**Background**

A hire firm supplies tracked bomb disposal robots, each with a manipulator arm, to police and army squads. Crews use them in trains, buses, stairwells and houses. The robots are driven into door frames, dropped off kerbs and hosed down after each job, then go out again the next day. The firm wants 80 a year.

**Goals**

- Drive down a vehicle aisle 450 mm wide.
- Ride across a van: the chassis, packed and without its arm, no longer than 900 mm.
- Climb a 45° slope and a 400 mm step.
- Drive at 3 km/h on the flat.
- Lift 20 kg at 560 mm, 12.5 kg at 800 mm, 5 kg at 1,140 mm and 3 kg at 1,730 mm. Reach is measured from the axis about which the arm slews. This holds on level ground with the arm turned any way. Loads over 10 kg may hang straight down.
- Grip objects up to 100 mm wide, and hold them if power fails.
- Work for 5 hours on one battery.

**Constraints**

- Mass with battery: 86 kg at most, so that four people can lift it.
- Battery: the firm's own 26 V, 40 Ah pack, 210 x 290 x 62 mm, 8.6 kg.
- Tool interface: ISO 9409-1-40-4-M6.
- Protection: IP65 throughout.
- Driving the arm or the running gear against an obstacle must not break a joint, and the robot must still know its posture afterwards.
- No cable may hang where it can snag.
- A stop button on the robot must make every drive dead while the operator keeps the picture.
- Unit cost: 60,000 euros at most, parts and assembly. Tooling must pay for itself at this volume.

The designer's answer:

**What the aisle and the load chart ask**

Two demands pull against each other. The aisle keeps the robot narrow, yet it must hold 3 kg at 1,730 mm straight out to the side. With the arm abeam, it tips about a track's outer edge, 200 mm from the middle. The weight that holds it down therefore has a short lever, and every gram in the arm has a long one. The other hard cases are the 45° climb, 20 kg close in, and collisions.

**Four driven flippers in place of main tracks**

The usual layout has two main tracks with climbing flippers outside them. Four belts of 62 mm take 248 mm of the 450 and leave 202 mm for the hull. A track motor with its gearing needs 237 mm across, so that layout loses. Instead, each corner has one triangular track that both drives and swings. The hull is then 260 mm wide, and the whole robot 405 mm over the hub caps.

The axles are 400 mm apart. With the flippers raised 80°, each end reaches 193 mm past its axle, so the chassis is 786 mm long. With the flippers' lower runs flat on the ground, it stands on 1.3 m. The tip idler is 470 mm out, and its track clears a 400 mm edge at about 50°.

**One corner drive, built four times**

The cost aim decides this: all four corners use the same unit, turned over. The long track motors cross the hull's middle and pass each other with 23 mm to spare.

At 45° the four tracks share 97 x 9.81 x sin 45° = 670 N. On a pitch radius of 109.5 mm that is 18 N m each, before losses. The 200 W motor, geared 50:1, gives 17 N m rated and 45 peak, at 86 rpm or 3.5 km/h.

A flipper that carries a quarter of the weight at its tip needs 237 N x 0.47 m = 111 N m. Its drive gives 125 rated and 220 peak through a single-start worm, which at rest just locks itself. A spur train would leave the robot's weight on the motor's brake alone. Two steel cones grip the worm wheel and slip at about 2 x 12 kN x 0.1 x 0.0303 m / sin 18° = 235 N m.

**Standing with 3 kg abeam**

Summed from the parts' volumes, the arm from the shoulder out weighs 15.9 kg, centred 899 mm from the middle, and the rest 80.7 kg. At full stretch the load is at 1,765 mm. The tipping moment is 15.9 x 0.699 + 3 x 1.565 = 15.8 kg m, against 80.7 x 0.2 = 16.1. That is a margin of 3 to 4 mm in the centre of mass.

So most side walls from the elbow outward are 2.5 mm thick, with a boss left at each screw. The controller tracks the centre of mass, slows the arm within 25 mm of the track's edge and lets it only move back at 8 mm. With 3 kg abeam, that bars the last few centimetres of stretch. The chart's 1,730 mm lies only 35 mm short of full stretch, so whether it stays free has to be worked out.

**An arm that folds and still reaches**

A fixed upper arm would have to be 885 mm long, nearly as long as the chassis may be. A telescope makes it 595 mm, with 290 mm of stroke. The upper arm stands 84 mm to the right of the middle, and the elbow brings the forearm back to the centre plane. The forearm's box therefore folds past the tube with 20 mm between them, and the elbow swings 165° either way. The turret stands over the front axle, which leaves the rear deck for the battery.

An octagonal extrusion slides along a 58 mm round tube, and its corner keyways take the twist. At full stroke the guide ring and the pads are 76 mm apart. With 20 kg each is pressed with about 1.85 kN. At a friction of 0.1 the drive needs 370 N plus some 330 N of weight, or 700 N. At 0.2 it needs 1,070 N, above the ball screw drive's 1,000 N rating but under its 1,200 N peak.

**Joints that slip before they break**

At full stretch the shoulder carries 15.9 x 9.81 x 0.857 + 3 x 9.81 x 1.723 = 184 N m. Its drive is rated at 216 N m, and its strain wave set at 281. On a 30° slope the turret must hold 192 x sin 30° = 96 N m, against 140.

At the elbow, 12.5 kg on a level forearm adds 73 N m to the forearm's own weight, against 140. With 20 kg the forearm is kept steep; at 45° the load adds 83 N m.

At the wrist, 10 kg held 240 mm out takes 23.5 of the tilt drive's 27 N m, and the gripper's own weight takes some of the rest. That is why heavier loads hang.

Planetary joints would cost less, but strain wave reducers have hollow shafts for the harness and hardly any play. Each turret, shoulder, elbow, forearm roll and wrist tilt link is clamped between friction linings. These slip at 250, 280, 200, 36 and 36 N m. The reducers' peaks are 261, 484, 229, 37 and 37, so the nuts must be set by measured slip, not by the assumed friction of 0.28. The position encoders sit after the clutches, so a slip loses nothing.

**A gripper that holds without power**

Two parallelogram fingers keep the jaws parallel up to 120 mm. Holding 20 kg with 300 N on each face needs a friction of 196 / 600 = 0.33, hence rubber linings. An M6 screw drives the fingers and locks itself.

**Power, heat and cables**

The battery feeds a contactor, and the stop button drops it. The drives of tracks, flippers, arm, gripper and camera head lie behind the contactor, and the spring-applied brakes close. Computer, radio and cameras lie before it.

Each corner's servo controller sits on a bare land of the side plate, in thermal paste, so its heat goes straight through the wall. Six small driver boards sit in the arm, so its harness carries little more than supply, data and three camera lines. It runs through the reducers and coils inside the telescope. Hull, turret and arm breathe through one membrane vent.

**Milling, with one mould**

At 80 a year, casting tools for dozens of different housings would not fit the cost aim. They are milled or turned from 6061-T6, which asks for corner radii that a cutter can reach and walls open from one side. Swing arms, gripper and links are 7075-T6. Drive shafts, worms, clutch hubs and gears are 42CrMo4 steel, and plain sheet parts are laser cut. Only the track gets a mould: 320 a year, pressed in rubber over an endless aramid carcass. Motors, reducers, worm wheels, bearings, belts, seals, cameras and computer are bought.

**Assembly and service**

The drum is welded to the hull, and the sealing faces are then milled. Corner drives are built and wired on the side plates, which slide in from the sides. The electronics hang under the deck lid and plug into the hull as it is lowered. Flippers, turret, upper arm, elbow, forearm and gripper follow in that order. For a new track, a screw draws the tensioner back and the idlers' discs come off. The battery is held by four screws.

**Check against the brief**

- Aisle of 450 mm: met, 405.
- Chassis of 900 mm: met, 786.
- 3 km/h: met, 3.5 at the motor's working speed.
- 45° slope: to be tested, for grip and for losses in the tracks. The torque allows short climbs only, since 18 N m is over the rated 17. Longer ones need a lower gearing: 58:1 would give 19.7 N m and still 3 km/h.
- 400 mm step: to be tested. Two flippers alone would need 223 N m each to lift the whole robot, more than their peak, so the other pair must share.
- Load chart: to be tested. Joint torques suffice, but the telescope can exceed its rating with 20 kg and needs a stronger drive if friction passes 0.18, and standing abeam has millimetres in hand on level ground and none for a slope. The controller therefore also locks tracks and flippers within those 25 mm of the edge, so that the robot can't drive onto a slope and tip.
- Grip of 100 mm, held without power: met, 120.
- 5 hours: to be tested; it allows 1,040 Wh / 5 h = 208 W on average.
- Mass of 86 kg: missed, about 97. The excess also keeps the robot standing: at 86 kg with this arm, the holding moment would be 14.0 kg m and it would tip. Lightening must start in the arm: with 13 kg there, centred as now, and 73 kg in the rest, 14.6 kg m would hold against 13.8. Which parts can give up the 11 kg has to be worked out, and lighter materials will cost more.
- Battery pack: drawn at the firm's size, 210 x 290 x 62 mm, but with feet, guide holes and sunk contacts that the buyer must confirm.
- Tool flange: met, four M6 on a 40 mm circle.
- IP65: to be tested.
- Collisions: to be tested. The clutched joints keep their position, but telescope, track drives, gripper and camera head have no clutch. Whether these survive a blow, and the running gear a kerb drop, must be calculated; what fails needs a clutch or buffer.
- No loose cables: met. Two short antenna leads leave the turret's back, where they could snag, so the antenna bracket is a hood over them, closed from below by a sheet cover. As the turret turns, it passes 67 mm over the motor box and 22 mm inside the tool magazines.
- Stop button: met for all drives, and the picture stays. On the computer's supply the camera head's two 1 N m servos would stay live, so theirs comes from behind the contactor; whether the camera then keeps its tilt without power has to be tested.
- 60,000 euros: not costed. The shared corner unit and the tool-free housings serve it. The price, and whether track mould and extrusion die pay for themselves, must be settled before release.

One more weak spot: with the flippers raised, the belly's screw heads clear the floor by only 29 mm. They need a skid strip, which isn't in the model yet.

To the buyer: the model that follows doesn't yet have the lighter build, the lower track gearing or the skid strip. All three must be in before we release the robot.

design.py (build123d, millimetres) builds the pieces and their assembly, and ends with product, the parts list, where each made piece names the folder of its shop programs. Its other words: bodies: what moves as one, the first standing still; joins: how the copies of a body hold; joints: a tree, each at 0 in the pose drawn; stops: copies that meet at the end of a range; loops: pins that close a linkage; couples: gears, screws, belts and cables; springs: their two ends; cables: drawn only; order: each copy with the way it comes from, and how far; show: about six seconds of the product at work; yearly: how many are made in a year; spec: the ratings, loads, sizes and flows of such a product; drives: what moves each axis; tools: tool points with their payload. Part 1 of 6:

FILE: design.py
"""Four-flipper bomb disposal robot with a seven-axis telescopic arm."""
from collections import defaultdict
from contextlib import contextmanager
from functools import cache
from math import acos, asin, atan2, cos, degrees, dist, pi, radians, sin, sqrt, tan

from build123d import *


FRONT_FLIPPER, REAR_FLIPPER = 26, 23  # tips above the axles
SHOULDER, EXTENSION, ELBOW, WRIST, WRIST_ROLL = 22, 75, 108, -76, -58
FINGER, PAN, TILT = 18, 31, 10

# Hull: y from the front axle, z from the axles' height
WHEELBASE, AXLE_Z = 400, 123
HULL_R, HULL_HALF, HULL_WALL, ROOF_Z = 92, 124, 4, 83.5
RIM_R, RIM_W, RIM_SCREW_R, CORD_R, NOSE_WALL = 80.5, 14, 88, 83.3, 11
SIDE_T, DECK_Z, LID_T = 6, 94, 10
DRUM_R, DRUM_Z, DRUM_MOUTH_R, DRUM_SCREW_R = 90, 123, 74, 83
DRUM_TOE_Z = 38  # the saddle ends blunt, and the weld runs out in place of a feather edge
LAMP_X, LAMP_Z, PLUG_X, PLUG_Z, NOSE_CAMERA_Z, TAIL_CAMERA_Z, NOSE_FLAT = 83, 17, 21, 15, 81, 12, 86
PORT_D = 24  # M24 x 1.5 for cameras and plugs
BLANK_L = 4  # the nose's blanking screws are short, so that their blind threads keep a floor in the sealed wall
HATCH_X, HATCH_Y0, HATCH_Y1, STOP_ANGLE = 72, 186, 290, 32
DOCK, DOCK_PLUG_H, DOCK_SOCKET_H = (104, 44), 17, 20  # joins the electronics stack to the hull's leads
TURRET_MOTOR_Y, BOX_X, BOX_Y0, BOX_Y1, BOX_H = 134, 92, 102, 168, 102
GASKET_T, GASKET_GAP, CORD_D, CORD_DEPTH, CORD_W, DRUM_CORD_R = 1, 0.8, 2, 1.55, 2.6, 77  # seals are squeezed by 20 to 22%
WING_T, BATTERY_Y, BATTERY = 4, 326, (210, 290, 62)
STACK_X, STACK_Y, STACK_STEPS = 62, 39, (35, 70, 35)  # posts of the electronics stack: one down to the power board, and two more, end to end, past its plugs to the tray
COMPUTER_AT, SOCKET_AT, CONTACTOR_AT, SHROUD_D, SHROUD_H = -30, 8, 38, 22, 11  # across the lid, seen from below; the shroud round the battery socket's pins

# Corner drive: z along the axle from the hull's middle, x toward the other axle
WORM_MODULE, WORM_WHEEL_TEETH, WORM_D, WORM_Z, WORM_WHEEL_W, WORM_HALF = 2.5, 34, 25, 99, 22, 16
WORM_CHAMFER = 3.5  # so that the thread's ends are blunt
WORM_SEAT_D, WORM_SEAT_Z, WORM_JOURNAL_D, WORM_JOURNAL_L = 15, 32, 12, 8.5  # for the thrust bearing, and for the floating one at its tail
WORM_Y = -(WORM_MODULE * WORM_WHEEL_TEETH + WORM_D) / 2
WORM_LEAD = pi * WORM_MODULE
WORM_ANGLE = degrees(atan2(WORM_MODULE, WORM_D))
CONE_R, CONE_L, CONE_BACK, CONE_ANGLE = 33, 13.5, 14, 18  # a clutch cone; its back lies so far from the wheel's middle
TRACK_MODULE, TRACK_GEAR_TEETH, TRACK_PINION_TEETH, TRACK_MOTOR_ANGLE = 1.5, 72, 46, -25
CASE_Z, CASE_FLOOR, CASE_R, CASE_BORE, CASE_LUG_R, CASE_END, WORM_TAIL = 58, 69, 51, 94, 63, 48, -30
MOTOR_PLATE_Z, SPUR_Z, SPUR_W, WORM_FLANGE_T = 25, 41, 10, 22
BACKLASH, DOWEL_FIT, DOWEL_SLOT = 0.12, 0.02, 0.3  # a dowel's slot reaches so far each way
BOND_PLAY, QUENCH_PLAY = 0.05, 0.12  # retaining compound fills the play of a bonded hub; a hardened one has more, since the quench moves its bore
BEARING_GRIP, SEAT_GRIP, RING_PLAY, END_FLOAT = 0.012, 0.02, 0.02, 0.15  # one ring of a ball bearing is pressed and the other slides; two that face each other have end float
CASE_DOWEL_D, CASE_DOWEL_L, CASE_DOWEL_ANGLE, CASE_DOWEL_OUT, CASE_SLOT_DEPTH = 6, 12, 232, 3.5, 4  # takes the flipper's torque from the gear case into the side plate
LAND_AT, LAND_H, LAND_RIM = (155, 36), 2.5, 2  # the corner's controller lies on this land of the side plate, which is masked and stays bare of paint
KEY_W, KEY_TOP, KEYWAY_TOP = 4, 7.5, 7.8  # DIN 6885 on a shaft of 12

# Flipper: x toward the tip, y toward the upper run, z from the track's middle
TRACK_X, TRACK_W, TRACK_BAND, TRACK_DEPTH, TRACK_LINKS = 169, 62, 5, 16, 57
CARCASS_W, CARCASS_T, LUG_H, LUG_HALF, HORN_IN, HORN_OUT, HORN_AHEAD = 57, 1.2, 6, 6, 13.5, 20, 8.5  # the band's cords, and the horns that guide it
SPROCKET_R, SPROCKET_TEETH, SPOKES, SPOKE_W = 107, 26, 16, 6
IDLER_R, IDLER_HOLES, IDLER_HOLE_D, IDLER_HOLE_R, IDLER_OUT = 65, 6, 30, 40, 28.5
IDLER_GAP, AXLE_SHORT = 4, 0.5  # between the inner rings of an idler's bearings, and from the axle's end to the hub's floor
FLIPPER_L, LOW_IDLER_L, LOW_IDLER_ANGLE, PIVOT_X = 470, 166, 32.5, 228
BOGIE_T, RAIL_W, RAIL_H, RAIL_L, RAIL_HOLES, RAIL_HOLE_DEPTH = 16, 30, 26, 345, (62, 168, 290), 19
UPPER_RAIL_START, LOWER_RAIL_START = 58, 342
SPRING_X0, SPRING_X1, SPRING_Z, SPRING_D, SPRING_WIRE, GUIDE_HALF = 130, 166, -2.5, 21, 3.8, 11.5
SWING_ARM_END, DRAW_LUG_X, DRAW_LUG_T, TAKE_UP = 206, 212, 6, 3  # a screw through the lug draws the tensioner back against its spring
FORK_PLAY = 0.15  # the bogie slides into the tensioner's fork, and the pivot bolt draws the cheeks onto it
LOCK_PIN_X, LOCK_PIN_D = 209, 8

# Strain wave joints by frame size, z = 0 on the reducer's face
REDUCER = {
    32: dict(d=118, length=42, pcd=106, screw=5, pilot=90, out=84, out_pcd=72, out_screw=5, shaft=35, bore=26, tube=(22, 25), wall=8, flange=9, encoder=(46, 57), seal=(58, 60.5), screws=(8, 0), lead=157.5),
    25: dict(d=85, length=52, pcd=75, screw=4, pilot=67, out=62, out_pcd=55, out_screw=4, shaft=25, bore=18, tube=(15, 17), wall=8, flange=9, encoder=(35.5, 40), seal=(40.5, 42.8), screws=(12, 15), lead=90),
    17: dict(d=62, length=26, pcd=54, screw=3, pilot=45, out=42, out_pcd=34, out_screw=3, shaft=15, bore=10, tube=(7, 9), wall=5, flange=6, encoder=(24, 30.5), seal=(31.1, 33.6), screws=(6, 0), lead=90)}
LONG_32 = "32 long"
REDUCER[LONG_32] = {**REDUCER[32], "d": 110, "length": 62, "pcd": 100}
CUP_SET = {  # lengths of the set and of its circular spline; the cup's diameter; its boss's diameter, bore, bolt circle and screws; the bearing's diameter and width
    25: dict(length=37, spline=10, cup=63.5, boss=40, bore=20, pcd=30, screw=(6, 12), bearing=(85, 18.5)),
    LONG_32: dict(length=44, spline=14, cup=81.3, boss=52, bore=26, pcd=40, screw=(8, 16), bearing=(112, 22.5))}
BOSS_T, GREASE_COVER_T, PILOT_L = 3, 2, 0.8
REAR_PILOT, REAR_PILOT_L = 44, 1.5  # of size 17
CLUTCH = {  # by journal: outside diameter, width over the flats, and the thicknesses of link, plate, spring and nut
    45: dict(d=66, flats=38, web=10, plate=3, spring=4, nut=10), 25: dict(d=44, flats=20, web=6, plate=2, spring=2.5, nut=7)}
JOURNAL = {32: 45, 25: 45, 17: 25}
LINING_T, ENCODER_T, BELT_PITCH, BELT_W, PULLEY_W, INPUT_L = 1, 1.3, 3, 9, 11, 13
INPUT_FLAT, MOTOR_FLAT, BELT_TAKE_UP = 0.8, 0.42, 1  # depth of a reducer's flat; a motor's flat from its axis, in diameters; a belt's motor slides so far each way
INPUT_TUBE = {32: (25, 48), 25: (15, 35.5)}  # where its bearing begins, and its end
INPUT_BEARING_W, SNAP_GAP, SNAP_PLAY = 7, 4, 0.1  # a snap ring's groove is so much wider than the ring
SNAP_RING = {35: (33.9, 2.3, 1.5), 25: (24.2, 1.75, 1.2)}  # type SW, by shaft: the groove's diameter, and the ring's width and thickness
GEARMOTOR = {  # diameter, length, shaft diameter and length, pilot, bolt circle, screw
    "Track": (52, 132, 12, 34, 32, 42, 5), "Swing": (42, 128, 12, 16, 26, 35, 4), "Turret": (42, 100, 8, 21, 28, 35, 4),
    "Shoulder": (42, 98, 8, 24, 28, 35, 4), "Elbow": (36, 82, 8, 21, 22, 28, 3), "Tilt": (32, 84, 6, 19, 19, 26, 3),
    "Forearm": (22, 88, 4, 17, 12, 17, 2), "Wrist": (26, 78, 6, 16, 14, 20, 2.5), "Grip": (22, 54, 6, 8.5, 12, 17, 2),
    "Telescope": (32, 80, 12, 356, 19, 26, 3)}

# Turret: origin on the shoulder axis in the robot's middle plane
SHOULDER_Y, SHOULDER_Z = -42, 418
BARREL_R, HOUSING_X0, HOUSING_X1, HOUSING_REAR, HOUSING_TOP, HOUSING_WALL = 68, -36, 72, 160, 98, 6
BROW = ((-8, 60), (16, 98))  # the slanted face over the barrel
CONTROLLER, COMPUTER, RADIO = (84, 56, 20), (84, 56, 26), (84, 56, 22)
TURRET_PLATE_T, TURRET_COVER_X, FACET_ANGLE, SHOULDER_MOTOR = 6, 116, 41, (106, -22)
VENT_D, VENT_PITCH, VENT_L, VENT_X, VENT_Z = 12, 1.5, 10, 18, 56  # hull, turret and arm breathe through one membrane vent in the turret's back
DISC_R, PEDESTAL_R, NECK_R = 79, 70, 46
HEAD_AT, HEAD_BASE, HEAD_BASE_H, HEAD_TILT_Z, HEAD_CAMERA_X = (40, 56), 64, 34, 92, 13
ANTENNAS, HOOD_Z0, HOOD_Z1 = ((108, 192), (102, 172)), -28, -4  # they stand on a hood that covers their leads

# Upper arm: z along it from the shoulder axis, the telescope drawn in
ARM_X, UPPER_ARM, STROKE = -84, 595, 290
HUB_R, HUB_TOP, FOOT_T, INNER_D, INNER_WALL, INNER_TOP = 52, 60, 10, 58, 3, 405
FOOT_COLLAR, BUSH_COLLAR = (68, 3), (70, 6)  # diameter and height, round the inner tube
OUTER_W, OUTER_CORNER, OUTER_WALL, OUTER_Z0, OUTER_Z1 = 72, 15, 3, 78, 459
BORE_CORNER, KEYWAY_W, PRONG_L, PRONG_R = 21, 18, 16, 28  # the outer tube's bore has a keyway in each corner; the head's base stands in them on four prongs
HEAD_Z, HEAD_R, SPINDLE_X = 469, 45, -8
PISTON_TOP, PISTON_SPIGOT_L, PISTON_PLAY, BALL_NUT_Z, BEDDING = 458, 40, 0.6, 440, 0.25
PAD_D, PAD_T, PAD_Z, SLIDE_KEY_L, SLIDE_KEY_T, SLIDE_KEY_Z = 18, 3, 447.5, 33, 10, 423.5  # on the piston
KEY_PLAY = 0.12  # on each flank of a slide key, in a keyway that is extruded to 0.15 either way
GUIDE_D, GUIDE_L, GUIDE_Z, GUIDE_PLAY, WIPER_L = 61, 12, 75, 0.05, 3  # the guide ring's groove in the bush, and the play on each side of ring and pads
LANCE_X, LANCE_D, LANCE_TIP, HARNESS_D = 15, 10, 122, 5.5  # the tube that takes the harness past the ball screw

# From the elbow head outward, walls are thin between their screws, so that the robot stands with its load at full reach abeam
ARM_WALL, COVER_BOSS_D = 2.5, 5

# Elbow and forearm: z along the forearm from the elbow axis
ELBOW_R, ELBOW_X0, ELBOW_X1, ELBOW_FRONT, ELBOW_MOTOR_Z, ELBOW_COVER_X = 48, -48, 44, 92, 64, 68
ROLL_Z, COLLAR_R, FOREARM_Z0, FOREARM_HALF, FOREARM_R, FOREARM_WALL, FOREARM_TOP = 138, 36, 184, 28, 30, 4.5, 27
SNOUT_T, SNOUT_D, ROLL_BEARINGS, NOSE_R, NOSE_END = 5, 50, (99, 122.5), 40, 125  # where each bearing begins
SNOUT_PLAY, COLLAR_FLOAT = 0.5, 0.5  # the snout's bore stands clear of its clutch hub, and the collar's shoulder of the bearings
COLLAR_GAP = 0.3  # the collar's rim ends short of the roll flange, so that their screws clamp the reducer; sealant fills the gap
TILT_MOTOR_Z, FOREARM, CARRIER_X0, CARRIER_X1, CARRIER_R, CAP_R = 452, 598, 33, 59, 34, 28.5
ROLL_MODULE, ROLL_GEAR_TEETH, ROLL_PINION_TEETH = 0.8, 26, 14
DRIVER_BOARD, DRIVER_HOLES = (42, 36), ((-17.5, -14.5), (17.5, 14.5))
SUPPLY_JACK, MOTOR_JACK, SENSOR_JACK, ENCODER_JACK = (-13.5, 12.5), (3, 13.5), (-7.6, -13.6), (2.7, -13.6)  # the driver board's sockets
POWER_BOARD, BOARD_T, FUSE_X, FUSE_ROWS, OUTLET_X = (134, 88), 1.6, 31, (-20, 0, 20), 53
INLETS, INLET_Y = {"GND": -12, "BAT": 4, "FEED": 20, "DRIVE": 36}, -33  # the power board's screw terminals: the battery's poles, and to and from the contactor
REAR_ROW, SWITCH_X, COMPUTER_X, LOGIC_X, COIL_X, ACCESSORY_Y = 36, -34, -16, 4, 22, -20  # its small sockets

# Wrist and gripper: z along the gripper from the wrist axis
WRIST_X0, WRIST_X1, WRIST_HALF, WRIST_REAR, WRIST_FRONT, FLANGE_Z = -49, 32, 37, -68, 62, 86
WRIST_MODULE, WRIST_GEAR_TEETH, WRIST_PINION_TEETH, WRIST_MOTOR_ANGLE, SPINDLE_FLATS = 1, 54, 16, 160, 27
OUTER_PIVOT, INNER_PIVOT, LINK_L, LINK_T, CRANK, PIN_D = (35, 126), (16, 154), 56, 12, 20, 4
FINGER_SHUT, OPENING, JAW_HALF, JAW_L, CHEEK = -8, 120, 11, 44, 14
PIN_SEAT = PIN_D - DOWEL_FIT  # reamed, for a hardened m6 pin
GRIP_MOTOR_Z, GRIP_WALL, GRIP_FLOOR, THRUST_Z, BRIDGE_Z, BRIDGE_HALF, PALM_Z = 97, 2.5, 101.5, 154, 151, 9, 161
TANG, COUPLING_D, COUPLING_L, CAP_T, SPIGOT_D, SPIGOT_L = 3, 14, 4.3, 2.8, 4.7, 2  # the grip screw's two ends
GRIP_FLOAT = 0.2  # its end play between thrust washer and thrust bearing
NUT_LOW, NUT_TOP, FELT_D, FELT_T = -3, 9, 9, 1.2  # from the nut's pins
GRIP_WAY_R, GRIP_WAY_ANGLE, GRIP_WAY_W, GRIP_WAY_Z, GEAR_SEAT_D = 12.4, 65, 3, 119, 29.8  # the gripper camera's lead lies in a groove of the spindle, beside the motor

# Screws: pitch, clearance hole, and diameter of a cap screw's head
PITCH = {2: 0.4, 2.5: 0.45, 3: 0.5, 4: 0.7, 5: 0.8, 6: 1, 8: 1.25, 10: 1.5}
CLEARANCE = {2: 2.4, 2.5: 2.9, 3: 3.4, 4: 4.5, 5: 5.5, 6: 6.6, 8: 9, 10: 11}
WASHER = {4: (4.3, 9, 0.8), 5: (5.3, 10, 1)}  # ISO 7089
CAP_HEAD = {2: 3.8, 2.5: 4.5, 3: 5.5, 4: 7, 5: 8.5, 6: 10, 8: 13, 10: 16}

CUT, KEEP = Mode.SUBTRACT, Mode.INTERSECT
ON_X, ON_Y, ON_Z = Plane.YZ, Plane.ZX, Plane.XY  # sketch planes by their normal: (y, z), (z, x) and (x, y)
DOWN = (Align.CENTER, Align.CENTER, Align.MAX)


# ---------------------------------------------------------------- sketches and features
def polar(r, angle, at=(0, 0)):
    return at[0] + r * cos(radians(angle)), at[1] + r * sin(radians(angle))


def ring_of(r, count, first=0, at=(0, 0)):
    return [polar(r, first + 360 * k / count, at) for k in range(count)]


def corners(u, v, at=(0, 0)):
    return [(at[0] + a * u, at[1] + b * v) for a, b in ((1, 1), (-1, 1), (-1, -1), (1, -1))]


def discs(d, *points):
    with BuildSketch() as s:
        with Locations(*(points or [(0, 0)])):
            Circle(d / 2)
    return s.sketch


def outline(*points):
    """A polygon; a third number rounds that corner."""
    with BuildSketch() as s:
        turn = sum(a[0] * b[1] - a[1] * b[0] for a, b in zip(points, points[1:] + points[:1]))
        Polygon(*[p[:2] for p in (points if turn > 0 else points[::-1])], align=None)
        for p in points:
            if len(p) > 2 and p[2]:
                fillet(s.vertices().sort_by_distance((*p[:2], 0))[0], p[2])
    return s.sketch


def slab(u0, u1, v0, v1, r=0):
    return outline((u0, v0, r), (u1, v0, r), (u1, v1, r), (u0, v1, r))


def octagon(width, corner, r):
    a, b = width / 2, width / 2 - corner
    return outline(*[(u, v, r) for u, v in ((a, -b), (a, b), (b, a), (-b, a), (-a, b), (-a, -b), (-b, -a), (b, -a))])


def normals(circles):
    """The outward direction of each straight of a band round circles (u, v, r), taken anticlockwise."""
    pairs = zip(circles, circles[1:] + circles[:1])
    return [degrees(atan2(b[1] - a[1], b[0] - a[0]) - acos((a[2] - b[2]) / dist(a[:2], b[:2]))) for a, b in pairs]


def wrap(*circles):
    """The face inside a band round circles (u, v, r), taken anticlockwise."""
    ways = normals(circles)
    with BuildSketch() as s:
        with BuildLine():
            for k, (u, v, r) in enumerate(circles):
                a, b, after = ways[k - 1], ways[k], circles[(k + 1) % len(circles)]
                ThreePointArc(polar(r, a, (u, v)), polar(r, a + (b - a) % 360 / 2, (u, v)), polar(r, b, (u, v)))
                Line(polar(r, b, (u, v)), polar(after[2], b, after[:2]))
        make_face()
    return s.sketch


def slot(a, b, r):
    return wrap((*a, r), (*b, r))


def is_hollow(face, vertex):
    """Whether the outline has a corner there that points into the face."""
    a, b = [e % 0 if (e @ 0 - Vector(vertex)).length < 1e-4 else -(e % 1) for e in face.edges() if e.distance_to(vertex) < 1e-4]
    return (a + b).length > 0.02 and not face.is_inside(Vector(vertex) + (a + b).normalized() * 0.05)


def merged(*sketches, less=(), within=None, blend=0):
    """Sketches as one, with a radius in each hollow corner."""
    with BuildSketch() as s:
        for sketch in sketches:
            add(sketch)
        for sketch in less:
            add(sketch, mode=CUT)
        if within:
            add(within, mode=KEEP)
        if blend:
            fillet([v for v in s.vertices() if is_hollow(s.face(), v)], blend)
    return s.sketch


def round_bosses(room, screws, cutter, boss=COVER_BOSS_D, lands=()):
    """A pocket that leaves a boss at each screw, with the cutter's radius in its corners."""
    with BuildSketch() as s:
        add(merged(room, less=[discs(boss, *screws), *lands]))
        offset(amount=-cutter)
        offset(amount=cutter)
    return s.sketch


def pad(sketch, plane, w0, w1, mode=Mode.ADD):
    """The sketch, extruded from w0 to w1 along the plane's normal."""
    extrude(plane.offset(w0).location * sketch, amount=w1 - w0, dir=plane.z_dir, mode=mode)


def pocket(sketch, plane, w0, w1):
    pad(sketch, plane, w0, w1, CUT)


def turned(*points, plane=ON_Z, mode=Mode.ADD):
    """A profile of (radius, height), revolved about the plane's normal; a third number chamfers that corner."""
    profile = []
    for k, p in enumerate(points):
        if len(p) > 2:
            for q in (points[k - 1], points[(k + 1) % len(points)]):
                f = p[2] / dist(p[:2], q[:2])
                profile.append((p[0] + f * (q[0] - p[0]), p[1] + f * (q[1] - p[1])))
        else:
            profile.append(p)
    revolve((plane.location * Plane.XZ.location * outline(*profile)).faces(), Axis(plane.origin, plane.z_dir), mode=mode)


def sleeve(bore, d, z0, z1, mode=Mode.ADD):
    turned((bore / 2, z0), (d / 2, z0), (d / 2, z1), (bore / 2, z1), mode=mode)


def seat(d, plane, mouth, floor, *points):
    """Bearing seats with a lead-in at the mouth."""
    way = 0.5 if floor > mouth else -0.5
    for u, v in points or [(0, 0)]:
        turned((0, mouth), (d / 2 + 0.5, mouth), (d / 2, mouth + way), (d / 2, floor), (0, floor), plane=Plane(plane.location * Pos(u, v)), mode=CUT)


def rim(part, axis, end):
    """The outer edges of the face that lies furthest along an axis (end -1) or against it (end 0)."""
    return part.faces().filter_by(axis).sort_by(axis)[end].outer_wire().edges()


def seats(plane, w, points, way=1):
    """Places of screws: each on the face that its head bears on, with z toward the head."""
    return [plane.location * Location((u, v, w), (0 if way > 0 else 180, 0, 0)) for u, v in points]


def radial(r, z, angles):
    return [Rot(0, 0, a) * Location((r, 0, z), (0, 90, 0)) for a in angles]


def moved(frame, places):
    return [frame * place for place in places]


def holes(places, d, depth, start=0):
    with Locations(*[place * Pos(0, 0, -start) for place in places]):
        Cylinder(d / 2, depth, align=DOWN, mode=CUT)


def clear(places, m, depth, sunk=0):
    """Clearance holes, with counterbores that reach "sunk" above the seats."""
    holes(places, CLEARANCE[m], depth)
    if sunk:
        holes(places, CAP_HEAD[m] + (0.5 if m < 6 else 1), sunk, -sunk)


def countersink(places, m, depth):
    """Clearance holes for ISO 10642 heads."""
    holes(places, CLEARANCE[m], depth)
    with Locations(*[place * Pos(0, 0, 0.5) for place in places]):
        Cone(m / 2, 1.12 * m + 0.5, 0.62 * m + 0.5, align=DOWN, mode=CUT)


def tap(places, m, start, tip):
    """Blind threads that begin "start" under the seats, for screws that end "tip" under them."""
    depth = tip - start + 1.6 * PITCH[m]
    holes(places, m, depth, start)
    holes(places, round(m - PITCH[m] + 0.001, 1) if m != 2.5 else 2.05, depth + 2 * PITCH[m], start)


def dowel_seat(places, d, depth):
    """Blind reamed holes that hold hardened m6 pins."""
    holes(places, d - DOWEL_FIT, depth)
    holes(places, d - 0.2, depth + 1.5)


def gear_outline(module, teeth, first=0, addendum=1):
    """Involute teeth of 20 degrees, the first one centred on that angle."""
    pitch_r = module * teeth / 2
    base, tip, root = pitch_r * cos(radians(20)), pitch_r + addendum * module, pitch_r - 1.25 * module
    involute = lambda r: sqrt(max(r * r / base / base - 1, 0)) - acos(min(base / r, 1))
    half = lambda r: degrees((pi * module - BACKLASH) / 4 / pitch_r + involute(pitch_r) - involute(r))
    low = max(base, root)
    edges, step = [], 360 / teeth
    for k in range(teeth):
        a = first + step * k
        for side in (-1, 1):
            edges.append(Edge.make_three_point_arc(*[polar(r, a + side * half(r)) for r in (low, (low + tip) / 2, tip)]))
            if low > root:
                edges.append(Edge.make_line(polar(root, a + side * half(low)), polar(low, a + side * half(low))))
        edges.append(Edge.make_three_point_arc(*[polar(tip, a + f * half(tip)) for f in (-1, 0, 1)]))
        edges.append(Edge.make_three_point_arc(polar(root, a + half(low)), polar(root, a + step / 2), polar(root, a + step - half(low))))
    with BuildSketch() as s:
        add(Face(Wire(edges)))
    return s.sketch


def repeated(sketch, places):
    return Sketch([sketch.face().moved(place) for place in places])


def hexagon(flats):
    return outline(*ring_of(flats / sqrt(3), 6))


def with_flats(d, flats):
    return merged(discs(d), within=slab(-d, d, -flats / 2, flats / 2))


def with_flat(d, flat):
    return merged(discs(d), within=slab(-d, flat, -d, d))


# ---------------------------------------------------------------- bought parts
@cache
def make_screw(standard, m, length):
    with BuildPart() as screw:
        shank = [(m / 2, -length, 0.6 * PITCH[m]), (0, -length)]
        if standard == "ISO4762":
            top, head = m, [(CAP_HEAD[m] / 2, m, 0.1 * m), (CAP_HEAD[m] / 2, 0), (m / 2, 0)]
        elif standard == "ISO7380":
            top, head = 0.55 * m, [(0.5 * m, 0.55 * m), (0.8 * m, 0.33 * m), (0.95 * m, 0.1 * m), (0.95 * m, 0), (m / 2, 0)]
        elif standard == "ISO10642":
            top, head = 0, [(1.12 * m, 0), (m / 2, -0.62 * m)]
        else:
            top, head = 0, [(m / 2, 0)]
        turned((0, top), *head, *shank)
        pocket(hexagon(m * (0.8 if standard == "ISO4762" else 0.5 if standard == "ISO4026" else 0.62)), ON_Z, top - 0.45 * m, top)
    return screw.part


@cache
def make_ring(bore, d, width):
    """Bearing rings, shims, seals and encoder rings."""
    with BuildPart() as ring:
        sleeve(bore, d, 0, width)
    return ring.part


@cache
def make_hexagon_nut(m, flats, height):
    with BuildPart() as nut:
        pad(hexagon(flats), ON_Z, 0, height)
        pocket(discs(m), ON_Z, 0, height)
    return nut.part


@cache
def make_slotted_nut(m, d, height):
    with BuildPart() as nut:
        turned((m / 2, 0), (d / 2, 0, 0.2 * height), (d / 2, height, 0.5), (m / 2, height))
        with PolarLocations(d / 2, 4):
            Box(0.08 * d, 0.12 * d, 3 * height, mode=CUT)
    return nut.part


@cache
def make_disc_spring(journal):
    c = CLUTCH[journal]
    with BuildPart() as spring:
        r0, r1, h = journal / 2 + 0.2, c["d"] / 2, c["spring"]
        turned((r1, 0), (r1, 0.8 * h), (r0 + 1, h), (r0, h), (r0, 0.2 * h), (r1 - 1, 0))
    return spring.part


def make_snap_ring(shaft):
    groove, width, thickness = SNAP_RING[shaft]
    with BuildPart() as ring:
        sleeve(groove, groove + 2 * width, 0, thickness)
        pocket(slab(-shaft, 0, -SNAP_GAP / 2, SNAP_GAP / 2), ON_Z, 0, thickness)
    return ring.part


@cache
def make_standoff(length):
    """Male and female, M3: the stud points down from z = 0."""
    with BuildPart() as post:
        pad(hexagon(5.5), ON_Z, 0, length)
        pad(discs(3), ON_Z, -6, 0)
        pocket(discs(3), ON_Z, length - 7, length)
    return post.part


@cache
def make_pin(d, length):
    with BuildPart() as pin:
        turned((0, 0), (d / 2, 0, 0.4), (d / 2, length, 0.4), (0, length))
    return pin.part


@cache
def make_grommet(d, length):
    """A rubber bush for a hole of that size; z = 0 under its collar."""
    with BuildPart() as bush:
        bore = {6: 2.5, 8: 5.8, 14: 11, 24: 20}[d]
        turned((bore / 2, 1), (d / 2 + 0.7, 1), (d / 2 + 0.7, 0), (d / 2, 0), (d / 2, -length, 0.4), (bore / 2, -length))
    return bush.part


def make_harness_plug():
    with BuildPart() as plug:
        pad(slab(-6, 6, -9, 9, 1), ON_Z, 0, 16)
    return plug.part


def motor_screws(name, grip=0):
    """Seats of the screws of a gearmotor whose face is z = 0."""
    d, *_, pcd, m = GEARMOTOR[name]
    return seats(ON_Z, grip, ring_of(pcd / 2, 4, 45) if d > 30 else ring_of(pcd / 2, 2))


def motor_mount(name, frame, grip, sunk=0):
    """Pilot bore and screw holes for a gearmotor in a wall."""
    *_, pilot, pcd, m = GEARMOTOR[name]
    holes([frame * Pos(0, 0, grip + sunk)], pilot, grip + sunk)
    clear(moved(frame, motor_screws(name, grip)), m, grip, sunk)


def sliding_mount(name, frame, grip, angle, sunk=0):
    """The same as slots along a belt, which the motor tensions."""
    *_, pilot, pcd, m = GEARMOTOR[name]
    along = lambda at, d: slot(polar(-BELT_TAKE_UP, angle, at), polar(BELT_TAKE_UP, angle, at), d / 2)
    pocket(along((0, 0), pilot), Plane(frame), 0, grip + sunk)
    for at in ring_of(pcd / 2, 4, 45):
        pocket(along(at, CLEARANCE[m]), Plane(frame), 0, grip)
        if sunk:
            pocket(along(at, CAP_HEAD[m] + 0.7), Plane(frame), grip, grip + sunk)


@cache
def make_gearmotor_case(name):
    """Planetary gearhead, brushless motor, brake and encoder, from the face down."""
    d, length, shaft, _, pilot, pcd, m = GEARMOTOR[name]
    with BuildPart() as case:
        r = d / 2
        turned((shaft / 2 + 0.1, 2), (pilot / 2 - 0.02, 2, 0.4), (pilot / 2 - 0.02, 0), (r, 0, 0.5), (r, -0.4 * length), (r - 1, -0.4 * length), (r - 1, -0.76 * length),
               (r - 0.3, -0.76 * length), (r - 0.3, -0.9 * length), (r - 2, -0.9 * length), (r - 2, -length, 1), (0, -length), (0, -8), (shaft / 2 + 0.1, -8))
        holes(motor_screws(name), m, 2.5 * m)
    return case.part


@cache
def make_gearmotor_shaft(name):
    _, _, d, length, *_ = GEARMOTOR[name]
    with BuildPart() as shaft:
        turned((0, -7.9), (d / 2, -7.9), (d / 2, length, 0.4), (0, length))
        if name == "Swing":
            for side in (-1, 1):
                pocket(slab(-d, d, 3 * side, d * side), ON_Z, length - 7, length)
        elif name == "Track":
            pad(slab(0, KEY_TOP, 0.01 - KEY_W / 2, KEY_W / 2 - 0.01), ON_Z, length - 18, length)
        elif name == "Grip":
            for side in (-1, 1):
                pocket(slab(-d, d, TANG / 2 * side, d * side), ON_Z, length - TANG - 0.3, length)
        elif name != "Telescope":
            pocket(slab(MOTOR_FLAT * d, d, -d, d), ON_Z, 3, length)
    return shaft.part


def reducer_screws(size, z, way):
    return seats(ON_Z, z, ring_of(REDUCER[size]["pcd"] / 2, *REDUCER[size]["screws"]), way)


def encoder_lead(size, z):
    """Where the lead of the output's encoder passes, between two screws."""
    return Pos(*polar(REDUCER[size]["pcd"] / 2, REDUCER[size]["lead"]), z)


def output_screws(size, z):
    return seats(ON_Z, z, ring_of(REDUCER[size]["out_pcd"] / 2, 6 if size == 17 else 8))


@cache
def make_reducer_housing(size):
    """Circular spline and the outer ring of the crossed roller bearing."""
    u = REDUCER[size]
    with BuildPart() as housing:
        r, low, out, bore = u["d"] / 2, -u["length"], u["out"] / 2 + 0.1, u["shaft"] / 2 + 0.1
        turned((out, 0.8), (u["pilot"] / 2 - 0.02, 0.8, 0.3), (u["pilot"] / 2 - 0.02, 0), (r, 0, 0.4), (r, low, 0.4), (bore, low), (bore, low + 4), (out, low + 4))
        clear(reducer_screws(size, -3.2 if size == 17 else 0, 1), u["screw"], u["length"], 3.2 * (size == 17))
        if size == 17:
            sleeve(2 * bore, REAR_PILOT - 0.04, low - REAR_PILOT_L, low)
        holes([encoder_lead(size, 0)], 3.4, u["length"])
    return housing.part


@cache
def make_reducer_output(size):
    """Flexspline and the inner ring of the crossed roller bearing."""
    u = REDUCER[size]
    with BuildPart() as output:
        r, low = u["out"] / 2, 4.1 - u["length"]
        turned((u["bore"] / 2, 1), (r, 1), (r, low), (r - 2, low), (r - 2, -11), (u["bore"] / 2, -11))
        holes(output_screws(size, 1), u["out_screw"], 10)
    return output.part


@cache
def make_reducer_input(size):
    """Hollow shaft with the wave generator, and a flat toward x."""
    u = REDUCER[size]
    with BuildPart() as shaft:
        r, low, cam = u["shaft"] / 2, -u["length"], u["out"] / 2 - 2.1
        turned((u["bore"] / 2, -11.1), (r, -11.1), (r, low + 12), (cam, low + 12), (cam, low + 4.2), (r, low + 4.2), (r, low - input_length(size), 0.4), (u["bore"] / 2, low - input_length(size)))
        pocket(slab(r - INPUT_FLAT, r, -r, r), ON_Z, low - input_length(size), low - 1)
    return shaft.part


def cup_levels(size):
    """The back of the bearing's outer ring, the face of the cup's boss, and the front and the back of the circular spline."""
    c, back = CUP_SET[size], GREASE_COVER_T - REDUCER[size]["length"]
    return 1 - c["bearing"][1], back + c["length"], back + c["spline"], back


def boss_screws(size):
    return seats(ON_Z, cup_levels(size)[1] - BOSS_T, ring_of(CUP_SET[size]["pcd"] / 2, 8, 22.5), -1)


def through_ring(size, top, thickness):
    """The holes for a cup set's long screws and for its encoder's lead."""
    clear(reducer_screws(size, top, 1), REDUCER[size]["screw"], thickness)
    holes([encoder_lead(size, top)], 3.4, thickness)


def make_output_bearing_outer(size):
    """One pilot centres it in the housing's wall, and the other in the spacer."""
    u, (low, boss, *_) = REDUCER[size], cup_levels(size)
    with BuildPart() as ring:
        r, pilot, bore = CUP_SET[size]["bearing"][0] / 2, u["pilot"] / 2 - 0.02, u["out"] / 2 + 0.1
        room = u["pilot"] / 2 - 1.2  # round the cup's floor
        turned((bore, PILOT_L), (pilot, PILOT_L, 0.3), (pilot, 0), (r, 0, 0.4), (r, low, 0.4), (pilot, low), (pilot, low - PILOT_L, 0.3), (room, low - PILOT_L), (room, boss - 1), (bore, boss - 1))
        through_ring(size, 0, -low)
    return ring.part


def make_output_bearing_inner(size):
    """The clutch hub is screwed to its front, and the cup's boss into its back."""
    u, c, boss = REDUCER[size], CUP_SET[size], cup_levels(size)[1]
    with BuildPart() as ring:
        recess = c["boss"] / 2 + 0.02
        turned((c["bore"] / 2, 1), (u["out"] / 2, 1), (u["out"] / 2, boss - 1), (recess, boss - 1, 0.3), (recess, boss), (c["bore"] / 2, boss))
        holes(output_screws(size, 1), u["out_screw"], 10)
        holes(boss_screws(size), c["screw"][0], 1 - boss, BOSS_T)
    return ring.part


def make_circular_spline(size):
    u, (*_, front, back) = REDUCER[size], cup_levels(size)
    with BuildPart() as spline:
        r, pilot, bore = u["d"] / 2, u["pilot"] / 2 - 0.02, CUP_SET[size]["cup"] / 2 + 0.1
        turned((bore, front + 2), (pilot, front + 2, 0.3), (pilot, front), (r, front, 0.4), (r, back, 0.4), (bore, back))
        through_ring(size, front, front - back)
    return spline.part


def make_flexspline(size):
    c, (_, boss, _, back) = CUP_SET[size], cup_levels(size)
    with BuildPart() as cup:
        r, hub, floor = c["cup"] / 2, c["boss"] / 2, boss - BOSS_T
        turned((c["bore"] / 2, boss), (hub, boss, 0.3), (hub, floor + 1), (r, floor + 1, 1), (r, back + 0.5), (r - 1, back + 0.5), (r - 1, floor), (c["bore"] / 2, floor))
        clear(boss_screws(size), c["screw"][0], BOSS_T)
    return cup.part


def make_wave_generator(size):
    """On a hollow shaft, with a flat toward x."""
    u, (*_, front, back) = REDUCER[size], cup_levels(size)
    with BuildPart() as shaft:
        r, cam, low = u["shaft"] / 2, CUP_SET[size]["cup"] / 2 - 1.1, -u["length"]
        turned((u["bore"] / 2, front), (cam, front, 0.5), (cam, back + 1), (r, back + 1), (r, low - INPUT_L, 0.4), (u["bore"] / 2, low - INPUT_L))
        pocket(slab(r - INPUT_FLAT, r, -r, r), ON_Z, low - INPUT_L, low - 1)
    return shaft.part


def reducer_spacer(size):
    """Centres the circular spline on the output bearing, and sets its distance."""
    u, (low, _, front, _) = REDUCER[size], cup_levels(size)
    with BuildPart() as spacer:
        r, bore = u["d"] / 2, u["pilot"] / 2
        turned((bore, low, 0.3), (r, low, 0.4), (r, front, 0.4), (bore, front, 0.3))
        through_ring(size, low, low - front)
    return spacer.part


def make_shoulder_reducer_spacer():
    return reducer_spacer(LONG_32)


def make_elbow_reducer_spacer():
    return reducer_spacer(25)


def grease_cover(size):
    """Closes the set's back, with a narrow gap round the shaft."""
    u, back = REDUCER[size], cup_levels(size)[3]
    with BuildPart() as lid:
        sleeve(u["shaft"] + 0.5, u["d"], back - GREASE_COVER_T, back)
        through_ring(size, back, GREASE_COVER_T)
        holes([encoder_lead(size, back)], 6, GREASE_COVER_T)  # for a grommet
    return lid.part


def make_shoulder_grease_cover():
    return grease_cover(LONG_32)


def make_elbow_grease_cover():
    return grease_cover(25)


def input_length(size):
    return INPUT_L + 5 * (size == 17)


def pulley_r(teeth):
    return teeth * BELT_PITCH / pi / 2 - 0.38


@cache
def make_pulley(teeth, bore):
    """HTD 3M; its set screw lies along x. Only a motor's pulley has flanges, so that the belt slides onto the other one."""
    with BuildPart() as pulley:
        r = pulley_r(teeth)
        pad(merged(discs(2 * r), less=[discs(1.9, *ring_of(r - 0.3, teeth))]), ON_Z, 0, PULLEY_W)
        for z in (0, PULLEY_W - 0.8) if teeth == 20 else ():
            pad(discs(2 * r + 3), ON_Z, z, z + 0.8)
        pocket(discs(bore), ON_Z, 0, PULLEY_W)
        holes(radial(r + 1, PULLEY_W / 2, [0]), 3, r + 1)
    return pulley.part


@cache
def make_belt(teeth_a, teeth_b, span):
    """HTD 3M, 9 wide; its teeth are left out"""
    with BuildPart() as belt:
        a, b = pulley_r(teeth_a), pulley_r(teeth_b)
        pad(merged(wrap((0, 0, a + 1.2), (span, 0, b + 1.2)), less=[wrap((0, 0, a), (span, 0, b))]), ON_Z, 1, 1 + BELT_W)
    return belt.part


@cache
def make_cord(name):
    """An O-ring, as it lies in its groove."""
    with BuildPart() as cord:
        path = {"side": side_outline(CORD_R), "hatch": hatch_outline(4), "drum": discs(2 * DRUM_CORD_R)}[name].face().outer_wire()
        with BuildSketch(Plane(path @ 0, z_dir=path % 0)):
            Circle(CORD_D / 2)
        sweep(path=path)
    return cord.part


def unit_screws(size):
    return [(s * (size[0] / 2 - 4), 0) for s in (-1, 1)]


@cache
def make_electronic_unit(size):
    """A cased unit on two feet, with cooling ribs and three sockets at each end."""
    a, b, h = size
    with BuildPart() as unit:
        pad(slab(-a / 2, a / 2, -b / 2, b / 2, 3), ON_Z, 0, 3)
        pad(slab(8 - a / 2, a / 2 - 8, -b / 2, b / 2, 2), ON_Z, 3, h)
        for k in range(-2, 3):
            pocket(slab(-a / 2, a / 2, k * b / 6 - 1.5, k * b / 6 + 1.5), ON_Z, h - 3, h)
        for way in (-1, 1):
            pocket(repeated(slab(-6, 6, 7, 15), GridLocations(18, 0, 3, 1)), ON_X, way * (a / 2 - 9), way * (a / 2 - 8))
        clear(seats(ON_Z, 3, unit_screws(size)), 3, 3)
    return unit.part


POLES, BATTERY_SOCKET = (-5, 5), (-SOCKET_AT, (HATCH_Y0 + HATCH_Y1) / 2)
BATTERY_SCREWS = seats(ON_Z, 7, [(x, y) for x in (-112, 112) for y in (-125, 45)])
BATTERY_PINS = [(-95, 205), (95, 222)]  # they guide the pack onto its socket, and let it on one way round only


def make_battery():
    a, b, h = BATTERY
    with BuildPart() as pack:
        pad(slab(-a / 2, a / 2, -b / 2, b / 2, 6), ON_Z, 0, h)
        chamfer(rim(pack.part, Axis.Z, -1), 3)
        pocket(merged(slab(-a, a, -b, b), less=[slab(1 - a / 2, a / 2 - 1, 1 - b / 2, b / 2 - 1, 5)]), ON_Z, h - 12, h - 11)
        for place in BATTERY_SCREWS:
            x, y, _ = place.position
            pad(slab(0.9 * x, 1.06 * x, y - 12, y + 12, 3), ON_Z, 0, 7)
        clear(BATTERY_SCREWS, 5, 7)
        pocket(slab(-52, 52, -30, 30, 8), ON_Z, h - 30, h)
        pad(discs(12, (0, h - 6.5)), ON_X, -52, 52)  # the bar that it is carried by
        for x, y in BATTERY_PINS:
            turned((0, 0), (8, 0), (4.1, 5), (4.1, 22), (0, 22), plane=Plane(Pos(x, y - BATTERY_Y)), mode=CUT)
        x, y = BATTERY_SOCKET[0], BATTERY_SOCKET[1] - BATTERY_Y
        pocket(merged(discs(SHROUD_D + 0.6, (x, y)), less=[discs(SHROUD_D - 4.6, (x, y))]), ON_Z, 0, SHROUD_H + 1)
        pocket(discs(4, *[(x + pole, y) for pole in POLES]), ON_Z, 0, SHROUD_H)  # its live contacts are sleeves, set back in these holes
    return pack.part


def make_contactor():
    """On two feet like the cased units, with its studs at one end."""
    with BuildPart() as contactor:
        pad(slab(-42, 42, -20, 20, 3), ON_Z, 0, 3)
        pad(slab(-24, 33, -20, 20, 3), ON_Z, 3, 27)
        pad(discs(6, (-10, 14), (10, 14)), ON_X, -33, -24)
        clear(seats(ON_Z, 3, unit_screws(CONTROLLER)), 3, 3)
    return contactor.part


DOCK_PLUG_SCREWS, DOCK_SOCKET_SCREWS, DOCK_FOOT = [(-56, 0), (56, 0)], [(-40, 0), (40, 0)], 3.5


def make_dock_plug():
    """Hangs under z = 0; its two guide pins find the socket before the contacts do."""
    a, b = DOCK[0] / 2, DOCK[1] / 2
    with BuildPart() as plug:
        pad(slab(-a - 8, a + 8, -8, 8, 3), ON_Z, -DOCK_FOOT, 0)
        pad(slab(-a, a, -b, b, 3), ON_Z, -DOCK_PLUG_H, 0)
        pad(slab(-33, 33, 6 - b, b - 6, 2), ON_Z, -DOCK_PLUG_H - 7, -DOCK_PLUG_H)
        for side in (-1, 1):
            turned((0, -DOCK_PLUG_H), (3, -DOCK_PLUG_H), (3, -DOCK_PLUG_H - 13, 2.5), (0, -DOCK_PLUG_H - 13), plane=Plane(Pos(44 * side, 12)))
        clear(seats(ON_Z, -DOCK_FOOT, DOCK_PLUG_SCREWS, -1), 3, DOCK_FOOT)
    return plug.part


def make_dock_socket():
    a, b = DOCK[0] / 2, DOCK[1] / 2
    with BuildPart() as socket:
        pad(slab(-a, a, -b, b, 3), ON_Z, 0, DOCK_SOCKET_H)
        pocket(slab(-33.2, 33.2, 5.8 - b, b - 5.8, 2), ON_Z, DOCK_SOCKET_H - 8, DOCK_SOCKET_H)
        seat(6.3, ON_Z, DOCK_SOCKET_H, 3, (-44, 12), (44, 12))
        holes(seats(ON_Z, 0, DOCK_SOCKET_SCREWS, -1), 4, 8)
    return socket.part


def make_stop_button():
    with BuildPart() as button:
        turned((0, 24), (15, 24, 3), (15, 15), (7, 13), (7, 6), (12, 6), (12, 0), (8, 0), (8, -8), (7, -8), (7, -30), (0, -30))
    return button.part


def make_camera_module():
    """A sealed camera with an M24 x 1.5 barrel; z = 0 under its head."""
    with BuildPart() as camera:
        turned((0, 3), (10, 3), (11, 5), (14.5, 5, 1), (14.5, 0), (PORT_D / 2, 0), (PORT_D / 2, -10), (10, -10), (10, -22), (0, -22))
        with Locations((0, 0, -8)):
            Sphere(13, arc_size1=58)
    return camera.part


@cache
def make_light_ring(bore, d):
    with BuildPart() as ring:
        turned((bore / 2, 0), (d / 2, 0), (d / 2, 4, 1), (bore / 2, 4))
        holes(seats(ON_Z, 4, ring_of(d / 2 - 4.5, 12)), 4, 1)
    return ring.part

def make_lamp():
    with BuildPart() as lamp:
        turned((0, 3), (8, 3, 1.5), (8, 0), (12.9, 0), (12.9, -2), (9.9, -2), (9.9, -10), (0, -10))
    return lamp.part


def make_zoom_camera():
    """A block camera; the lens looks along z, and it is screwed down on y = 0."""
    with BuildPart() as block:
        pad(slab(-22, 22, 0, 50, 3), ON_Z, -44, 34)
        pad(discs(42, (0, 27.5)), ON_Z, 34, 47)
        holes(seats(ON_Y, 0, [(-25, 0), (20, 0)], -1), 3, 7)
    return block.part


def make_antenna():
    with BuildPart() as whip:
        turned((0, 130), (6.5, 130, 2), (6.5, 42), (4.5, 38), (4.5, 22), (7, 20), (7, 0), (4, 0), (4, -10), (0, -10))
    return whip.part


SERVO_CASE_SCREWS, SERVO_OUTPUT_SCREWS = ring_of(15.5, 4, 45), ring_of(7.5, 3)


def make_servo_case():
    with BuildPart() as case:
        turned((11.1, 0), (19, 0), (19, -22, 1), (4, -22), (4, -8), (11.1, -8))
        holes(seats(ON_Z, 0, SERVO_CASE_SCREWS), 3, 6)
    return case.part


def make_servo_output():
    with BuildPart() as output:
        sleeve(8, 22, -7.9, 5)
        holes(seats(ON_Z, 5, SERVO_OUTPUT_SCREWS), 3, 8)
    return output.part


BALL_NUT_SCREWS = [(0, -14.5), (0, 14.5)]


def make_ball_nut():
    with BuildPart() as nut:
        pad(merged(discs(36), within=slab(-11, 11, -20, 20)), ON_Z, 0, 6)
        pad(discs(21.9), ON_Z, -24, 0)
        pocket(discs(12.1), ON_Z, -24, 6)
        clear(seats(ON_Z, 6, BALL_NUT_SCREWS), 3, 6)
    return nut.part


SLIP_RING_D, SLIP_RING_Z = 52, 35


def make_slip_ring_stator():
    with BuildPart() as stator:
        pad(discs(SLIP_RING_D - 0.1), ON_Z, 0, 3.5)
    return stator.part


def make_slip_ring_rotor():
    """Its boss is the socket for the plug on the grip motor's back."""
    with BuildPart() as rotor:
        turned((0, 0), (SLIP_RING_D / 2 - 0.5, 0), (SLIP_RING_D / 2 - 0.5, 3.3), (11.2, 3.3), (11.2, 7.3, 0.5), (9.2, 7.3, 0.5), (9.2, 4.3), (0, 4.3))
    return rotor.part


def make_accessory_socket():
    with BuildPart() as socket:
        turned((2.5, 3), (5.5, 3, 0.5), (5.5, 0), (4.04, 0), (4.04, -9, 0.4), (0, -9), (0, -3), (2.5, -3))
    return socket.part


def make_plunger():
    """A sprung ball in a threaded sleeve; z = 0 at its slotted end."""
    with BuildPart() as plunger:
        turned((0, 0), (3, 0), (3, -14, 0.6), (0, -14))
        with Locations((0, 0, -13.25)):
            Sphere(1.75)
        pocket(slab(-3, 3, -0.5, 0.5), ON_Z, -1.5, 0)
    return plunger.part


def make_vent():
    """A membrane under a cap; z = 0 on the face that its O-ring seals."""
    with BuildPart() as vent:
        turned((3.5, 0), (3.5, -VENT_L), (VENT_D / 2, -VENT_L, 0.9), (VENT_D / 2, 0))
        pad(hexagon(16), ON_Z, 0, 3)
        turned((0, 3), (7.5, 3), (7.5, 7, 1), (0, 7))
    return vent.part


def make_gap_pad():
    """Leads the heat of a driver's bridge into the wall; it is squeezed to 2."""
    with BuildPart() as mat:
        pad(slab(-7, 7, -7, 7), ON_Z, 0, 2.3)
    return mat.part


def make_worm_wheel():
    """Throated, and bored to the clutch's two cones; its flanks are drawn as plain helical teeth"""
    half = WORM_WHEEL_W / 2
    twist = degrees(WORM_WHEEL_W * tan(radians(WORM_ANGLE)) / (WORM_MODULE * WORM_WHEEL_TEETH / 2))
    with BuildPart() as wheel:
        teeth = Pos(0, 0, -half) * gear_outline(WORM_MODULE, WORM_WHEEL_TEETH, -twist / 2, 1.35).face()
        add(Solid.extrude_linear_with_rotation(teeth, (0, 0, 0), (0, 0, WORM_WHEEL_W), twist))
        Torus(-WORM_Y, WORM_D / 2 - WORM_MODULE, rotation=(0, 0, 180 / WORM_WHEEL_TEETH), mode=CUT)
        turned((0, -half), (cone_r(CONE_BACK - half), -half), (cone_r(CONE_BACK), 0), (cone_r(CONE_BACK - half), half), (0, half), mode=CUT)
    return wheel.part


PANEL_SCREWS = seats(ON_Z, 4, corners(22, 13.5))


@cache
def make_light_panel():
    with BuildPart() as panel:
        pad(merged(slab(-28, 28, -18, 18, 6), less=[discs(PORT_D + 0.3)]), ON_Z, 0, 4)
        holes(seats(ON_Z, 4, [(x, y) for x in (-21, 21) for y in (-7, 0, 7)]), 5, 1)
        clear(PANEL_SCREWS, 2, 4)
    return panel.part


@cache
def make_window():
    with BuildPart() as glass:
        pad(discs(47.9), ON_Z, 0, 2)
    return glass.part


def make_loudspeaker():
    with BuildPart() as speaker:
        turned((0, 1), (13.5, 1), (13.5, 0), (16, 0), (16, 3), (9, 6), (9, 8), (0, 8))
    return speaker.part


def make_battery_socket():
    """Its two pins stand in a shroud, and are dead once the pack is off."""
    r = SHROUD_D / 2
    with BuildPart() as socket:
        turned((0, 0), (r - 2, 0), (r - 2, SHROUD_H), (r, SHROUD_H, 0.8), (r, 0), (14, 0), (14, -3), (10.95, -3), (10.95, -LID_T, 1), (0, -LID_T))
        pad(discs(4, *[(x, 0) for x in POLES]), ON_Z, 0, SHROUD_H - 1)
    return socket.part


# ---------------------------------------------------------------- safety clutch: hub, two linings, plate, disc spring and nut
def web_z(size):
    """Where the link's web begins, over the reducer's face."""
    return 1 + REDUCER[size]["flange"] + LINING_T


def hub_end(size):
    c = CLUTCH[JOURNAL[size]]
    return web_z(size) + c["web"] + LINING_T + c["plate"] + c["spring"] + c["nut"]


def hub_screws(size):
    return output_screws(size, 1 + REDUCER[size]["flange"] - REDUCER[size]["out_screw"] - 0.3)


def clutch_hub(size):
    u, journal = REDUCER[size], JOURNAL[size]
    c, top, end = CLUTCH[journal], 1 + u["flange"], hub_end(size)
    with BuildPart() as hub:
        r, bore = max(u["out"], c["d"]) / 2, c["flats"] / 2 - 3.5
        turned((u["tube"][1] / 2, 1, 0.5), (r, 1, 0.3), (r, top, 0.3), (journal / 2, top), (journal / 2, end, 1), (bore, end, 1), (bore, top), (u["tube"][1] / 2, top))
        for side in (-1, 1):
            pocket(slab(-journal, journal, side * c["flats"] / 2, side * journal), ON_Z, web_z(size) + c["web"], end)
        clear(hub_screws(size), u["out_screw"], top, u["out_screw"] + 0.3)
    return hub.part


def make_large_clutch_hub():
    return clutch_hub(32)


def make_elbow_clutch_hub():
    return clutch_hub(25)


def make_small_clutch_hub():
    return clutch_hub(17)


def clutch_plate(journal):
    c = CLUTCH[journal]
    with BuildPart() as plate:
        pad(merged(discs(c["d"]), less=[with_flats(journal + 0.4, c["flats"] + 0.3)]), ON_Z, 0, c["plate"])
    return plate.part


def make_large_clutch_plate():
    return clutch_plate(45)


def make_small_clutch_plate():
    return clutch_plate(25)


def link_seat(size, frame, play=0.05):
    """The bore of a link's web on its clutch hub."""
    holes([frame * Pos(0, 0, hub_end(size))], JOURNAL[size] + play, hub_end(size))


def reducer_seat(size, frame):
    """Pilot bore and threads for a reducer in a housing's wall."""
    u = REDUCER[size]
    holes([frame * Pos(0, 0, u["wall"])], u["pilot"], u["wall"])
    holes(moved(frame, reducer_screws(size, u["wall"], 1)), u["screw"], u["wall"])
    holes([frame * encoder_lead(size, u["wall"])], 3.4, u["wall"])


def input_tube(size):
    """Carries a reducer's hollow input out to its pulley, and the wave generator's thrust to its bearing; z = 0 at the end of the reducer's shaft."""
    r, bore, (seat, end) = REDUCER[size]["shaft"] / 2, REDUCER[size]["bore"] / 2, INPUT_TUBE[size]
    groove, _, ring = SNAP_RING[REDUCER[size]["shaft"]]
    with BuildPart() as tube:
        turned((r + 0.01, -12, 0.5), (r + 4, -12, 0.5), (r + 4, 4, 1), (r + 1.5, 4), (r + 1.5, seat), (r, seat), (r, end, 0.5), (bore, end, 1), (bore, 0), (r + 0.01, 0))
        sleeve(groove, 2 * r, seat + INPUT_BEARING_W, seat + INPUT_BEARING_W + ring + SNAP_PLAY, CUT)  # for the snap ring
        holes(radial(r + 4, -6, [0]), 3, 5)
        pocket(slab(r - INPUT_FLAT, r, -r, r), ON_Z, end - PULLEY_W, end)  # for the pulley's set screw
    return tube.part


def make_shoulder_input_tube():
    return input_tube(32)


def make_elbow_input_tube():
    return input_tube(25)


# ---------------------------------------------------------------- hull
def side_outline(r):
    return slot((0, 0), (WHEELBASE, 0), r)


def hatch_outline(grow=0):
    return slab(-HATCH_X - grow, HATCH_X + grow, HATCH_Y0 - grow, HATCH_Y1 + grow, 8.5 + grow)


SIDE_SCREWS = [*[polar(RIM_SCREW_R, 90 + 45 * k) for k in range(5)], *[polar(RIM_SCREW_R, 45 * k - 90, (WHEELBASE, 0)) for k in range(5)],
               *[(WHEELBASE * k / 5, z) for k in range(1, 5) for z in (-RIM_SCREW_R, RIM_SCREW_R)]]
HATCH_Y = (HATCH_Y0 + HATCH_Y1) / 2
LID_SCREWS = [*[(x, y) for x in (-76, 0, 76) for y in (HATCH_Y0 - 11, HATCH_Y1 + 11)], *[(x, y) for x in (-84, 84) for y in (HATCH_Y, 388)]]
BOX_SCREWS = [(x, TURRET_MOTOR_Y + y) for x in (-100, 100) for y in (-20, 20)]
CUP_SCREWS, DRUM_SCREWS, BOX_WAY = [(-32, 0), (32, 0)], ring_of(DRUM_SCREW_R, 8, 22.5), (60, TURRET_MOTOR_Y)
STOP = Location((0, WHEELBASE, 0), (STOP_ANGLE - 90, 0, 0)) * Pos(0, 0, HULL_R - 1)  # on the tail, where neither turret nor flippers pass
FLOOR = Pos(0, HATCH_Y, HULL_WALL - HULL_R)
FLOOR_SCREWS = moved(FLOOR, seats(ON_Z, -HULL_WALL, DOCK_SOCKET_SCREWS, -1))
LIGHT_LEAD, LIGHT_WAY = (17, 0), 2.2  # behind each light, from its camera's axis
LAMP_SCREWS = [(-14, 14), (14, -14)]
NOSE = Plane((0, -NOSE_FLAT, 0), (1, 0, 0), (0, -1, 0))  # sketched as (x, z)
TAIL = Plane((0, WHEELBASE + NOSE_FLAT, 0), (-1, 0, 0), (0, 1, 0))
LAMPS, PLUGS = [(-LAMP_X, LAMP_Z), (LAMP_X, LAMP_Z)], [(-PLUG_X, PLUG_Z), (PLUG_X, PLUG_Z)]
